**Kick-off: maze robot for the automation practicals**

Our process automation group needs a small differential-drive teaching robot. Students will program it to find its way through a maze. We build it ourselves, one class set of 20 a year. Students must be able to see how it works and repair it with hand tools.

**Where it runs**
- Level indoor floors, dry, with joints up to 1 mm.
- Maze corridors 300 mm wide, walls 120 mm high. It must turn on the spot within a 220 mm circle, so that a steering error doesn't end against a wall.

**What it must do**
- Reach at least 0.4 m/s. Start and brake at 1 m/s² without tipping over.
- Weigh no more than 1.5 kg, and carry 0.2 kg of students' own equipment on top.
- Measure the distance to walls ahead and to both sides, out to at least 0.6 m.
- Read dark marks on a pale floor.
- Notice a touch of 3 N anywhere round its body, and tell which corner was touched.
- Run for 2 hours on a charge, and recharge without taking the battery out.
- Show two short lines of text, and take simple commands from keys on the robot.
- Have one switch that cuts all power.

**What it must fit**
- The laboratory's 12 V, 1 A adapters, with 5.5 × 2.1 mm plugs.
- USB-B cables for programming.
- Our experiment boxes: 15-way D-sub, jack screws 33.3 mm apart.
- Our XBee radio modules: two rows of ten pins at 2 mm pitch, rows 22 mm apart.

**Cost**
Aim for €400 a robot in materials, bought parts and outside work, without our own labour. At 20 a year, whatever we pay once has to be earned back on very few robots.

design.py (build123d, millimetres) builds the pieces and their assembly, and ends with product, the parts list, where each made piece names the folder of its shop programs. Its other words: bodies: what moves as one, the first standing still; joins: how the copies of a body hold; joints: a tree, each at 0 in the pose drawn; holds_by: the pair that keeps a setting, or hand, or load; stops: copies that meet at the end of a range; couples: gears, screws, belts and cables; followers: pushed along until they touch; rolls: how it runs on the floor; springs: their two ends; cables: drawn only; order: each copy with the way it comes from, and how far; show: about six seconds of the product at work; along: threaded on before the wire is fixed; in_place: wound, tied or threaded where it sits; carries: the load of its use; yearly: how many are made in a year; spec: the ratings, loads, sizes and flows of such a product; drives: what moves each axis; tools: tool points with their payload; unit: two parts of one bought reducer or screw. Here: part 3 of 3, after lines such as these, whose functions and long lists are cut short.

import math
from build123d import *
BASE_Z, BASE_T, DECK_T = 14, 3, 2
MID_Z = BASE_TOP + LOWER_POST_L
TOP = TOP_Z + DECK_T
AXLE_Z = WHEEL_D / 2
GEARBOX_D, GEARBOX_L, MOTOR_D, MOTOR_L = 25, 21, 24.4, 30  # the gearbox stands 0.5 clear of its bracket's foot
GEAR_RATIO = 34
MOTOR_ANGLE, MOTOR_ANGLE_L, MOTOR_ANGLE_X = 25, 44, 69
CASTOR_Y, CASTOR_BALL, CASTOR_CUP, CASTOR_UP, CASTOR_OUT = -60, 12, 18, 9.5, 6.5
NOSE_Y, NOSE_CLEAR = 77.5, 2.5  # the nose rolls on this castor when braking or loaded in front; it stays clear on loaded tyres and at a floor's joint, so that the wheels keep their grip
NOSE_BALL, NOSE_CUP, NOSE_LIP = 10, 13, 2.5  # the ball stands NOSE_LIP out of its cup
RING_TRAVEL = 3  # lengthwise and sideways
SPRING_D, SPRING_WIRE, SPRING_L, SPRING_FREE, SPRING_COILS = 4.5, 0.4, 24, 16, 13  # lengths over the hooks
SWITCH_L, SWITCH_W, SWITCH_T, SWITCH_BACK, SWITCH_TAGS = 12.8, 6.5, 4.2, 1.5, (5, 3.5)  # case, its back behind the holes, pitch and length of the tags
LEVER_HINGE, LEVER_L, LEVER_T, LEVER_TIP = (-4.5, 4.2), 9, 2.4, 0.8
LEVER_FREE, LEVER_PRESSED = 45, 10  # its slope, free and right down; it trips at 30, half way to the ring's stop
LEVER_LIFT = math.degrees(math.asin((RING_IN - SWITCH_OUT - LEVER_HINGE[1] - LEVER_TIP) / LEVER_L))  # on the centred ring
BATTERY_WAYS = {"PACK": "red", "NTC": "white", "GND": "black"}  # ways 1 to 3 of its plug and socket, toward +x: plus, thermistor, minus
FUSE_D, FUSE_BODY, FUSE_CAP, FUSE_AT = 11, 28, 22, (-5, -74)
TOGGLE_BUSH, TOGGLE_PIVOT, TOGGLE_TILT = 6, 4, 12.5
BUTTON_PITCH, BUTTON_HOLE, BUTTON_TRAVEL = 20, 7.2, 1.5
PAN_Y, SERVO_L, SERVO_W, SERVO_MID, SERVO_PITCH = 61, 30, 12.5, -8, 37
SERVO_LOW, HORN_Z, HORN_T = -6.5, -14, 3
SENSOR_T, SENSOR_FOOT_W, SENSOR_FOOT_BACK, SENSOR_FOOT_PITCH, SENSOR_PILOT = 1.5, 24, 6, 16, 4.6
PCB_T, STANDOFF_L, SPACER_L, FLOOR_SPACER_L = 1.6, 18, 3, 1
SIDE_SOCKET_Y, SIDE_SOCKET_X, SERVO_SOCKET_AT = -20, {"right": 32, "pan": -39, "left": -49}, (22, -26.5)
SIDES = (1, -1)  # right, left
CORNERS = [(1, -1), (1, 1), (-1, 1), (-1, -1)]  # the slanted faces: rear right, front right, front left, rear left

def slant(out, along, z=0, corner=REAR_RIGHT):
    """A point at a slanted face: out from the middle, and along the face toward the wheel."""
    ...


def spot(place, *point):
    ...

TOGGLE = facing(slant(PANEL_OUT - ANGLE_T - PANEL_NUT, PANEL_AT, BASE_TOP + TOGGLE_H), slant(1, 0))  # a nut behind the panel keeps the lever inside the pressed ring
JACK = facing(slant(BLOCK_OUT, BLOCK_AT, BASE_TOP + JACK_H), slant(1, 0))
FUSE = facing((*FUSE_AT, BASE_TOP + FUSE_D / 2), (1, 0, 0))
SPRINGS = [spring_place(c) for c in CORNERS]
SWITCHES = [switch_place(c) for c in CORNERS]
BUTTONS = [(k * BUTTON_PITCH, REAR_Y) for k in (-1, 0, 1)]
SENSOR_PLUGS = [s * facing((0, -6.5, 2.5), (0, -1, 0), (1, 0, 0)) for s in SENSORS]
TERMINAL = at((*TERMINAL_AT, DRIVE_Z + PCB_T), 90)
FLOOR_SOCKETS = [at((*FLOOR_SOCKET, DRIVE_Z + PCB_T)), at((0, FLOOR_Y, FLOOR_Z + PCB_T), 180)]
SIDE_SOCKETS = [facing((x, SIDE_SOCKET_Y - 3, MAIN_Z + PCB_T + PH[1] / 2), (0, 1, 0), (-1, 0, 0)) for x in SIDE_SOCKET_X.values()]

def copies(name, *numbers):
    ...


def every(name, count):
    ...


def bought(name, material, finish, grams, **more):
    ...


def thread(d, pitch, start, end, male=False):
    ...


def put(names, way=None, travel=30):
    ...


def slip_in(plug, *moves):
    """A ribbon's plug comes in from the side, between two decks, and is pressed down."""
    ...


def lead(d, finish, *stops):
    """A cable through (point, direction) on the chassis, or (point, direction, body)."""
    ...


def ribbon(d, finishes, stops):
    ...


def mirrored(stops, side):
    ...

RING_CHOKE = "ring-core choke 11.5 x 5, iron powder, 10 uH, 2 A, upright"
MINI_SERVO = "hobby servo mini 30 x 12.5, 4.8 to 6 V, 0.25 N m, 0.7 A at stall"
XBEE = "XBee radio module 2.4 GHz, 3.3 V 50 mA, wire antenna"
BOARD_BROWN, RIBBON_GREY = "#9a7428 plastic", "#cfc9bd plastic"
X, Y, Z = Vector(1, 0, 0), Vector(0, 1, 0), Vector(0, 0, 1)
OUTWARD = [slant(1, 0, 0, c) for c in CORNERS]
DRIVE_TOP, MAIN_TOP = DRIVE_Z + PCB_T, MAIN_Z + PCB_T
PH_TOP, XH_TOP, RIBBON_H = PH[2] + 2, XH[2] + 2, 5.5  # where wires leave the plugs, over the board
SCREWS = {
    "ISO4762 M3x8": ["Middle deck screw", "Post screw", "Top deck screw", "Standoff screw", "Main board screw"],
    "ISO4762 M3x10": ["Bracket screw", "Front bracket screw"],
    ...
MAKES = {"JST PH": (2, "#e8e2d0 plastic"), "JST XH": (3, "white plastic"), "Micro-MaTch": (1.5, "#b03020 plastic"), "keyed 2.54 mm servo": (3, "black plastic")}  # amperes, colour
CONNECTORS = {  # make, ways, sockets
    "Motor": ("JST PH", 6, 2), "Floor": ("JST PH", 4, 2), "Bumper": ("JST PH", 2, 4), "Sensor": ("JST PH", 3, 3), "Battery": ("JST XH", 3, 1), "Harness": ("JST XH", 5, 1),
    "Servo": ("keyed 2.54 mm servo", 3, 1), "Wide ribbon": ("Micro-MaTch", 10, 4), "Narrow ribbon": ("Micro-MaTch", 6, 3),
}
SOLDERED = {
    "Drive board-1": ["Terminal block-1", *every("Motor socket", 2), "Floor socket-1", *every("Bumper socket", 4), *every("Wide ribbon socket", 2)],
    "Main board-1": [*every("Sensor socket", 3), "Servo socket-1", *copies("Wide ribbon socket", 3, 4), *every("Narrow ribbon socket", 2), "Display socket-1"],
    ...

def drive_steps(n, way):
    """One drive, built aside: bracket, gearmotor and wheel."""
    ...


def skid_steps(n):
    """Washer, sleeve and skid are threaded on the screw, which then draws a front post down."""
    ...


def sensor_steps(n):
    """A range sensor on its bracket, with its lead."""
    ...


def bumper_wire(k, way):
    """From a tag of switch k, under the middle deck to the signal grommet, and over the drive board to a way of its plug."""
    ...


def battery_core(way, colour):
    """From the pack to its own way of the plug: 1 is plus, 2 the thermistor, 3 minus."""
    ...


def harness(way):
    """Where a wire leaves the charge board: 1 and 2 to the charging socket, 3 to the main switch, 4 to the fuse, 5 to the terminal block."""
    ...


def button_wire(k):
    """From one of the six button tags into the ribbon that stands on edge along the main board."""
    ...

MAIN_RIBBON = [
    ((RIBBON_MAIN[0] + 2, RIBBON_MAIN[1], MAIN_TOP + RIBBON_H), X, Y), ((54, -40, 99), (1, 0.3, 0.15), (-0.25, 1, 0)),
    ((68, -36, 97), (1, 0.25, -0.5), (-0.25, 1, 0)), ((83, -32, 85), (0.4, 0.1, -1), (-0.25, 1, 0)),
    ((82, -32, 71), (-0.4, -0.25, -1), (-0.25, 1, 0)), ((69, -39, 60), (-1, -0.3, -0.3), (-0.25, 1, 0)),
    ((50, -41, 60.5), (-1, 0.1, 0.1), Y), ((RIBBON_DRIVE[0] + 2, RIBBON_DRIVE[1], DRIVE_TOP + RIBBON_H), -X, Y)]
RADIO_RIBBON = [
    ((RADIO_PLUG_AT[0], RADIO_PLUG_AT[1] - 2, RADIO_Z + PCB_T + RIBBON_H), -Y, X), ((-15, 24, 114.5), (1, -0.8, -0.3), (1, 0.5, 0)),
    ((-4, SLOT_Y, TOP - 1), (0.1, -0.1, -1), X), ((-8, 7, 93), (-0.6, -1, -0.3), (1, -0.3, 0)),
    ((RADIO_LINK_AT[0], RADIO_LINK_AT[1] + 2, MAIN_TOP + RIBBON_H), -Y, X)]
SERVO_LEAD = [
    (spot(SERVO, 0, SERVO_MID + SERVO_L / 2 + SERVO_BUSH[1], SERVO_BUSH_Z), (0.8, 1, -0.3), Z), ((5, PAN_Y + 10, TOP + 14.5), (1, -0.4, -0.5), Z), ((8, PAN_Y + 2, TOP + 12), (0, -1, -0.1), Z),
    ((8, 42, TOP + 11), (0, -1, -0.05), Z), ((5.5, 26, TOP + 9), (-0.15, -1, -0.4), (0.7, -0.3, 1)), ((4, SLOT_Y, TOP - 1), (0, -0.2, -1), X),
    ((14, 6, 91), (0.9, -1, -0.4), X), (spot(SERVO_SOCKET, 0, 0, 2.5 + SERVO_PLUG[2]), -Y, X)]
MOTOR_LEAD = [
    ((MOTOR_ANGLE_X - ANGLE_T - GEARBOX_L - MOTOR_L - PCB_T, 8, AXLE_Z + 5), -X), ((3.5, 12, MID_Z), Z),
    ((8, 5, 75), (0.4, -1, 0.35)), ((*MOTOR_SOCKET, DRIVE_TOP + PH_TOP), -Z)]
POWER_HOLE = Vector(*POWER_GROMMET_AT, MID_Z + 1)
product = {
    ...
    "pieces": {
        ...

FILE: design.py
        "Choke winding": bought(RING_CHOKE, "copper", "#8a5a24 paint", 0.6),
        "Servo case": bought(MINI_SERVO, "pa6, glass-filled", "#303032 plastic", 16),
        "Servo case screws": bought(MINI_SERVO, "steel", "zinc steel", 0.23),
        "Servo output": bought(MINI_SERVO, "brass", "brass", 0.8, threads=[thread(2, 0.4, (0, 0, HORN_Z + 1.5), (0, 0, HORN_Z + 6.5))]),
        "Servo horn": bought("servo disc horn 22, splined, 2 x M3 on 16", "aluminium", "aluminium", 3, threads=[thread(3, 0.5, (s * SENSOR_FOOT_PITCH / 2, 0, HORN_Z), (s * SENSOR_FOOT_PITCH / 2, 0, HORN_Z + HORN_T)) for s in SIDES]),
        "Range sensor": bought("infrared range sensor GP2Y0A21, 10 to 80 cm, 5 V 30 mA", "abs", "black plastic", 3.6),
        "Radio module": bought(XBEE, "glass-filled epoxy board", "#9fb0b8 plastic", 2.2),
        "Radio shield": bought(XBEE, "nickel silver", "white paint", 0.8),
        "Antenna": bought(XBEE, "copper wire in pvc", "black plastic", 0.2),
        "Radio socket": bought("XBee socket strip, 10 ways, 2 mm pitch", "pbt", "black plastic", 0.4),
        "Terminal block": bought("screw terminal for circuit boards, 2 poles, 5.08 pitch, 10 A", "pa66", "#23609c plastic", 1.8),
        **{f"{name} {half}": bought(f"{make} {half}, {ways} ways, {MAKES[make][0]} A", "pa66", MAKES[make][1], round((0.14 if MAKES[make][0] > 2 else 0.06) * ways, 2))
           for name, (make, ways, _) in CONNECTORS.items() for half in ("socket", "plug")},
        "Standoff": bought("hexagon standoff M3 x 18, female-female, 5.5 across flats, brass", "brass", "brass", 3.2, threads=[thread(3, 0.5, (0, 0, z), (0, 0, STANDOFF_L / 2)) for z in (0, STANDOFF_L)]),
        "Skid sleeve": bought("aluminium round spacer M3 x 2, plain, outside 6", "aluminium", "aluminium", 0.11),
        "Floor spacer": bought("aluminium round spacer M3 x 1, plain, outside 6", "aluminium", "aluminium", 0.05),
        **{name: bought("brass round spacer M2 x 3, plain, outside 4", "brass", "brass", 0.22) for name in ("Display spacer", "Radio spacer")},
        **{name: {"bought": size, "finish": "zinc steel"} for size, names in SCREWS.items() for name in names},
    },
    "bodies": {
        "chassis": ["Base deck-1"],
        **{f"{side} wheel": [f"{part}-{n}" for part in ("Wheel", "Tyre", "Hub", "Set screw", "Output shaft")] for n, side in ((1, "right"), (2, "left"))},
        "right rotor": ["Motor rotor-1"],
        "left rotor": ["Motor rotor-2"],
        "castor": ["Castor ball-1"],
        "nose castor": ["Nose castor ball-1"],
        "scanner": ["Servo output-1", "Servo horn-1", "Horn screw-1", "Sensor bracket-3", *every("Pan screw", 2), "Range sensor-3", *copies("Sensor screw", 5, 6), *copies("Sensor nut", 5, 6), "Sensor plug-6"],
        "bumper": ["Front bumper strip-1", "Rear bumper strip-1", *every("Splice plate", 2), *every("Splice screw", 8), *every("Bumper shoe", 2), *every("Shoe screw", 2),
                   *every("Guide pin", 4), *every("Guide pin screw", 4)],
        **{f"lever {n}": [f"Bumper switch lever-{n}"] for n in (1, 2, 3, 4)},
        **{f"button {n}": [cap] for n, cap in enumerate(["Red button cap-1", *every("Green button cap", 2)], 1)},
        "main switch": ["Main switch lever-1"],
    },
    "joins": [
        *[[f"Hub-{n}", f"Wheel-{n}", "press"] for n in (1, 2)],
        *[[f"Tyre-{n}", f"Wheel-{n}", "press"] for n in (1, 2)],  # the ring is stretched into its groove and holds by its own tension
        *[[standoff, deck, "press"] for deck, standoffs in (("Base deck-1", every("Charge standoff", 2)), ("Middle deck-1", every("Drive standoff", 4))) for standoff in standoffs],  # clinched
        ["Battery pad-1", "Base deck-1", "glue"],  # self-adhesive
        *[["Battery strap-1", other, "tie"] for other in ("Battery-1", "Base deck-1")],
        *[["Cable tie-1", other, "tie"] for other in ("Fuse holder-1", "Base deck-1")],
        *[[grommet, "Middle deck-1", "snap"] for grommet in ("Signal grommet-1", "Power grommet-1")],
        *[[part, board, "solder"] for board, parts in SOLDERED.items() for part in parts],
        *[[part, "Main board-1", "solder"] for part in ("USB socket-1", "D-sub insert-1", "Contrast trimmer-1", "Choke winding-1")],
        ["Display header-1", "Display board-1", "solder"],
        *[[part, "Radio module-1", "solder"] for part in ("Radio shield-1", "Antenna-1")],
        *[["Radio module-1", socket, "press"] for socket in every("Radio socket", 2)],
        *[[f"{name} plug-{n}", f"{name} socket-{n}", "press"] for name, (_, _, count) in CONNECTORS.items() for n in range(1, count + 1)],
        *[[f"Sensor plug-{n + 3}", f"Range sensor-{n}", "press"] for n in (1, 2, 3)],
    ],
    "joints": [
        *[{"name": f"{side} {part}", "type": "hinge", "on": "chassis", "moves": f"{side} {part}", "at": [s * x, 0, AXLE_Z], "axis": [-1, 0, 0]}
          for s, side in zip(SIDES, ("right", "left")) for part, x in (("wheel", MOTOR_ANGLE_X), ("rotor", MOTOR_ANGLE_X - GEARBOX_L))],
        # Each ball rolls every way in its cup; the hinge is its axis when driving straight
        {"name": "castor", "type": "hinge", "on": "chassis", "moves": "castor", "at": [0, CASTOR_Y, CASTOR_BALL / 2], "axis": [-1, 0, 0]},
        {"name": "nose castor", "type": "hinge", "on": "chassis", "moves": "nose castor", "at": [0, NOSE_Y, NOSE_CLEAR + NOSE_BALL / 2], "axis": [-1, 0, 0]},
        {"name": "pan", "type": "hinge", "on": "chassis", "moves": "scanner", "at": [0, PAN_Y, TOP + SERVO_LOW], "axis": [0, 0, 1], "range": [-90, 90]},
        # The ring also floats sideways, as far, and turns a little against its springs
        {"name": "bumper", "type": "slide", "on": "chassis", "moves": "bumper", "at": [0, 0, MID_Z + DECK_T / 2], "axis": [0, 1, 0], "range": [-RING_TRAVEL, RING_TRAVEL]},
        *[{"name": f"lever {n}", "type": "hinge", "on": "chassis", "moves": f"lever {n}", "at": list(spot(w, *LEVER_HINGE, SWITCH_T / 2)), "axis": [0, 0, -math.prod(c)],
           "range": [LEVER_LIFT - LEVER_FREE, LEVER_LIFT - LEVER_PRESSED]} for n, (c, w) in enumerate(zip(CORNERS, SWITCHES), 1)],
        *[{"name": f"button {n}", "type": "slide", "on": "chassis", "moves": f"button {n}", "at": [*p, TOP], "axis": [0, 0, -1], "range": [0, BUTTON_TRAVEL]} for n, p in enumerate(BUTTONS, 1)],
        {"name": "main switch", "type": "hinge", "on": "chassis", "moves": "main switch", "at": list(spot(TOGGLE, 0, 0, TOGGLE_PIVOT)), "axis": list(slant(0, -1)), "range": [0, 2 * TOGGLE_TILT], "holds_by": ["Main switch lever-1", "Main switch-1"]},
    ],
    # At either end of its travel the ring lands on two lobes, one under each strip
    "stops": [{"joint": "bumper", "at": s * RING_TRAVEL, "between": [f"{strip} bumper strip-1", "Middle deck-1"]} for s in SIDES for strip in ("Front", "Rear")],
    "couples": [{"follows": f"{side} rotor", "drive": f"{side} wheel", "ratio": GEAR_RATIO, "between": [f"Motor rotor-{n}", f"Output shaft-{n}"], "unit": True} for n, side in ((1, "right"), (2, "left"))],
    "followers": [{"joint": f"lever {n}", "between": [f"Bumper switch lever-{n}", f"{strip} bumper strip-1"], "toward": -1} for n, strip in enumerate(("Front", "Front", "Rear", "Rear"), 1)],
    "springs": [{"copy": f"Bumper spring-{n}", "from": ["bumper", list(s.position)], "to": ["chassis", list(spot(s, 0, 0, SPRING_L))]} for n, s in enumerate(SPRINGS, 1)],
    "drives": [
        *[{"joint": f"{side} wheel", "by": [f"Gearbox-{n}", f"Output shaft-{n}"], "rated": 0.06, "peak": 0.25, "speed": 900} for n, side in ((1, "right"), (2, "left"))],
        {"joint": "pan", "by": ["Servo case-1", "Servo output-1"], "rated": 0.08, "peak": 0.25, "speed": 500},
    ],
    "tools": [{"on": "Top deck-1", "at": [0, 0, TOP], "payload_kg": 0.2}],
    "rolls": {"along": [0, 1, 0], "wheels": [["right wheel", "Tyre-1"], ["left wheel", "Tyre-2"], ["castor", "Castor ball-1"]]},

    # Rails
    #   7.2 V, 3 A: battery, charge board, fuse, main switch, terminal block, reverse-polarity FET. Lever up is on; lever down cuts everything, and turns the battery over to the charger.
    #     The pack's keyed plug: way 1 red, plus (J1.1); way 2 white, thermistor (J1.2); way 3 black, minus (J1.3).
    #   12 V, 1 A: a plain adapter in the charging socket, centre plus. Behind a blocking diode the charge board gives the battery 1 A up to 8.4 V, and stops when full or when its thermistor is hot or cold.
    #   5 V, 2 A: converter on the drive board, which needs only 5.4 V from the battery; reaches the main board by two wires of each wide ribbon.
    #   3.3 V, 50 mA: regulator on the radio board.
    # Loads and inputs
    #   Wheel motors, 1.2 A at stall: a bridge of four power MOSFETs each, behind a TC4426 gate driver, by the six-core motor leads; tracks and plugs bear 2 A.
    #   Whatever the program does, each leg opens before it closes, and a 0.5 A resettable fuse cuts a stalled motor off. In reset both motors are braked.
    #   Encoders: 5 V and two channels each in the motor leads, on to the controller by the ribbon of their side.
    #   Bumper switches, which trip after 1 of the 2.1 mm to their lobes, have 1.7 mm of stroke left there, and need no setting: two wires each to the drive board,
    #   on to the controller by the ribbons; the floor sensors likewise, by a four-core lead.
    #   Servo, 0.7 A at stall: 5 V through the ring choke, and a timer output, by its flat lead. Range sensors, 30 mA each: 5 V and analogue inputs, by three-core leads.
    #   Buttons: six-way ribbon. Radio: 5 V and the second serial port, by a six-way ribbon. Display and D-sub: pins straight into the main board. USB: a TVS array at the socket.
    # Only the wide ribbons join the top deck to the rest: they are plugged into the drive board last, through the open sides. The other leads are drawn without their spare length and single cores
    "cables": [
        *[battery_core(way, colour) for way, colour in enumerate(BATTERY_WAYS.values(), 1)],
        lead(1.8, "red plastic", harness(4), ((20, -22, 40), (-1, -0.6, 0)), ((-8, -52, 39.5), (-1, -1, 0)), ((-27, -67, 34), (-1, -0.5, -0.7)), ((-33, -72, 26), (-0.1, -0.4, -1)), (spot(FUSE, 0, 0, -FUSE_CAP), X)),
        lead(2.2, "red plastic", (spot(FUSE, 0, 0, FUSE_BODY), X), (slant(78, -22, 31), slant(0.1, 1, 0.6)), (slant(70, -11.5, 36), slant(-1, 0.7, 0.3)),
             (slant(53, 4, 37), slant(-0.3, 1, -0.5)), (spot(TOGGLE, 0, 0, -13.5), OUTWARD[0])),
        lead(1.6, "orange plastic", (spot(TOGGLE, -4.7, 0, -13.5), -OUTWARD[0]), (slant(50, 11, 29), slant(-1, -0.5, 1)), (slant(56, -3, 41), slant(1, -0.4, 0)), (POWER_HOLE + (0, 2, 0), Z),
             ((32, -51.5, DRIVE_TOP + 5), -X), (spot(TERMINAL, 2.54, -1, 3.5), -X)),
        lead(1.6, "black plastic", harness(5), ((33, -26, 42), (0, -1, 0.1)), ((34, -46, 42), (0.5, -1, 0)), (POWER_HOLE + (-0.5, -1.5, 0), Z),
             ((32, -55.5, DRIVE_TOP + 6), -X), (spot(TERMINAL, -2.54, -1, 3.5), -X)),
        lead(1.6, "red plastic", harness(3), ((28, -25, 35.5), (0.7, -1, 0)), ((44, -29, 35), (1, -0.4, -0.1)), (spot(TOGGLE, 4.7, 0, -13.5), OUTWARD[0])),
        lead(1.6, "black plastic", harness(2), ((25, -26, 36), (0.3, -1, -0.1)), (spot(JACK, 2.2, 0, -12.7), OUTWARD[0])),
        lead(1.6, "yellow plastic", harness(1), ((22.5, -26, 35), (0.3, -1, -0.3)), ((33, -37.5, 29.5), (1, -0.8, -0.3)), (spot(JACK, -2.2, 0, -12.7), OUTWARD[0])),
        *[lead(3, "grey plastic", *mirrored([[tuple(v) for v in stop] for stop in MOTOR_LEAD], s)) for s in SIDES],
        lead(2.2, "grey plastic", (spot(FLOOR_SOCKETS[1], 0, 0, PH_TOP), Z), ((0, 15, MID_Z), Z), ((0, 4, 74), (0, -1, 0.3)), (spot(FLOOR_SOCKETS[0], 0, 0, PH_TOP), -Z)),
        *[bumper_wire(k, way) for k in range(4) for way in SIDES],
        *[wire for s in SIDES for wire in ribbon(1.27, [RIBBON_GREY] * 10, mirrored([[tuple(v) for v in stop] for stop in MAIN_RIBBON], s))],
        *[button_wire(k) for k in range(6)],
        *ribbon(1.27, [RIBBON_GREY] * 6, RADIO_RIBBON),
        *ribbon(1.1, ["orange plastic", "red plastic", "brown plastic"], SERVO_LEAD),
        *[lead(1.8, "grey plastic", (spot(plug, 0, 0, PH_TOP), -Z), ((s * 35, 7, 69), -Y), ((socket.position.X, -3, 81), (0, -0.2, 1)), (spot(socket, 0, 0, PH_TOP), -Y))
          for s, plug, socket in zip(SIDES, SENSOR_PLUGS, SIDE_SOCKETS[::2])],
        lead(1.8, "grey plastic", (spot(SENSOR_PLUGS[2], 0, 0, PH_TOP), -Z, "scanner"), ((0, PAN_Y, 55), -Y, "scanner"), ((-22, 28, 58), (-0.6, -1, 0.3)),
             ((SIDE_SOCKET_X["pan"], -3, 80), (0, -0.3, 1)), (spot(SIDE_SOCKETS[1], 0, 0, PH_TOP), -Y)),
    ],
    "order": [
        put(["Base deck-1"]), put(every("Charge standoff", 2), -Z),
        {"group": "castor", "steps": [put(["Castor holder-1"]), put(["Castor housing-1", "Castor ball-1"], -Z, 15), put(["Castor set screw-1"], Y, 15)]},
        put(["@castor"], -Z), put(every("Castor screw", 2), Z),
        put(["Nose castor housing-1", "Nose castor ball-1"], -Z), put(every("Nose castor screw", 2), -Z), put(every("Nose castor nut", 2), Z),
        {"group": "floor board", "steps": [put(["Floor board-1"]), put(SOLDERED["Floor board-1"], Z), put(every("Floor screw", 2), -Z), put(every("Floor spacer", 2), Z)]},
        put(["@floor board"], -Z), put(every("Floor nut", 2), Z), put(["Floor plug-2"], Z),
        *drive_steps(1, X), *drive_steps(2, -X),
        put(every("Motor foot screw", 4), -Z), put(every("Motor foot nut", 4), Z, 50),
        {"group": "charge board", "steps": [put(["Charge board-1"]), put(SOLDERED["Charge board-1"], Z)]},
        put(["@charge board"], Z), put(every("Charge screw", 2), Z), put(["Harness plug-1"], Z),
        put(["Switch panel-1"], Z), put(every("Panel screw", 2), Z), put(every("Base nut", 2), -Z),
        {"group": "main switch", "steps": [put(["Main switch-1", "Main switch lever-1"]), put(["Main switch nut-1"], OUTWARD[0])]},
        put(["@main switch"], -OUTWARD[0], 15), put(["Main switch nut-2"], OUTWARD[0]),
        {"group": "charging socket", "steps": [put(["Socket block-1"]), put(["Charging socket-1"], OUTWARD[0]), put(["Charging socket nut-1"], -OUTWARD[0])]},
        put(["@charging socket"], Z), put(every("Block screw", 2), -Z),
        put(["Battery pad-1"], Z, 50), put(["Battery-1"], Z, 50), {"put": ["Battery strap-1"], "in_place": "tied"},
        put(["Fuse holder-1"], Z), {"put": ["Cable tie-1"], "in_place": "tied"},
        put(every("Lower post", 4), Z, 50), put(every("Base screw", 2), -Z), *skid_steps(1), *skid_steps(2),
        {"group": "drive board", "steps": [put(["Drive board-1"]), put(SOLDERED["Drive board-1"], Z)]},
        {"group": "middle deck", "steps": [
            put(["Middle deck-1"]), put(every("Drive standoff", 4), -Z),
            put(every("Spring anchor", 4), Z), put(every("Anchor nut", 4), -Z), put(["Signal grommet-1", "Power grommet-1"], Z, 10),
            put(["@drive board"], Z), put(every("Drive screw", 4), Z),
            put(every("Upper post", 4), Z), put(every("Post screw", 4), -Z),
            *[put([f"Bumper shoe-{n}"], way) for n, way in enumerate(OUTWARD[::3], 1)],
            put(["Front bumper strip-1"], Z, 70), put(["Rear bumper strip-1"], Z, 70),
            *[put([f"Shoe screw-{n}"], way) for n, way in enumerate(OUTWARD[::3], 1)],
            put(every("Splice plate", 2), Z), put(every("Splice screw", 4), OUTWARD[0]), put(copies("Splice screw", 5, 6, 7, 8), OUTWARD[2]),
            put(copies("Guide pin", 1, 2), Z), put(copies("Guide pin", 3, 4), -Z), *[put(copies("Guide pin screw", n, n + 2), OUTWARD[n]) for n in (1, 2)],
            put(every("Bumper spring", 4), Z),
            *[put([f"Bumper switch{part}-{n}" for part in ("", " lever", " tags")], -Z) for n in (1, 2, 3, 4)],
            put(every("Switch screw", 8), -Z), put(every("Switch nut", 8), Z), put(every("Bumper plug", 4), Z)]},
        put(["@middle deck"], Z, 50), put(every("Middle deck screw", 4), Z),
        put([*every("Motor plug", 2), "Floor plug-1"], Z),
        *[sensor_steps(n) for n in (1, 2, 3)],
        {"group": "radio", "steps": [put(["Radio board-1"]), put(SOLDERED["Radio board-1"], Z)]},
        {"group": "display", "steps": [put(["Display board-1", "Display bezel-1", "Display glass-1"]), put(["Display header-1"], -Z)]},
        {"group": "main board", "steps": [
            put(["Main board-1"]), put(SOLDERED["Main board-1"], Z), put(["USB socket-1", "USB tongue-1"], -Z), put(["Contrast trimmer-1"], -Z), put(["Choke core-1", "Choke winding-1"], -Z),
            put(["D-sub shell-1", "D-sub insert-1"], Z), put(copies("Wide ribbon plug", 3, 4), Z)]},  # the wide ribbons' lower ends still hang free
        {"group": "top deck", "steps": [
            put(["Top deck-1"]),
            *[put([f"Button-{n}", cap], Z) for n, cap in enumerate(["Red button cap-1", *every("Green button cap", 2)], 1)], put(every("Button nut", 3), -Z),
            put(every("Display screw", 4), Z), put(every("Display spacer", 4), -Z), put(["@display"], -Z), put(every("Display nut", 4), -Z),
            put(every("Radio spacer", 3), Z), put(["@radio"], Z), put(every("Radio screw", 3), Z), put(every("Radio nut", 3), -Z),
            put(["Radio module-1", "Radio shield-1", "Antenna-1"], Z), put(["Narrow ribbon plug-3"], Z),
            put(["Servo case-1", "Servo case screws-1", "Servo output-1"], Z), put(every("Servo screw", 2), Z), put(every("Servo nut", 2), -Z),
            put(every("Accessory bracket", 3), -Z), put(["@sensor 1"], -Z), put(["@sensor 2"], -Z), put(every("Bracket screw", 8), Z),
            put(every("Side bracket nut", 4), -Z), put(every("Sensor bracket nut", 4), -Z), put(every("Front bracket screw", 2), -Z), put(every("Front bracket nut", 2), Z),
            put(["Servo horn-1"], -Z), put(["Horn screw-1"], -Z), put(["@sensor 3"], -Z), put(every("Pan screw", 2), -Z),
            put(every("Standoff", 5), -Z), put(every("Standoff screw", 5), Z), put(["@main board"], -Z), put(every("Main board screw", 5), -Z), put(every("Jack screw", 2), Z),
            *[slip_in(f"Narrow ribbon plug-{n}", Y * ahead, X * out) for n, ahead, out in ((1, 10, 55), (2, 6, -70))],
            put([*every("Sensor plug", 3), "Servo plug-1"], Y, 10)]},
        put(["@top deck"], Z, 60), put(every("Top deck screw", 4), Z),
        slip_in("Wide ribbon plug-1", X * 70), slip_in("Wide ribbon plug-2", X * -70), put(["Battery plug-1"], -Y, 30),
    ],
    "show": [
        {"move": {"main switch": 2 * TOGGLE_TILT}, "seconds": 0.3},
        {"move": {"button 3": BUTTON_TRAVEL}, "seconds": 0.2}, {"move": {"button 3": 0}, "seconds": 0.2},
        {"move": {"pan": 90}, "seconds": 0.6}, {"move": {"pan": -90}, "seconds": 1},
        {"move": {"roll": 250, "pan": 0}, "seconds": 1.6},
        {"move": {"bumper": -RING_TRAVEL}, "seconds": 0.2},
        {"move": {"roll": 150, "bumper": 0}, "seconds": 0.8},
        {"move": {"roll": 0, "pan": 60}, "seconds": 1.2},
    ],
    "carries": [{"on": ["Top deck-1"], "newtons": 2}],
    "spec": {"grams": 1200, "volts": 7.2, "watts": 6.5, "run_hours": 2},
}
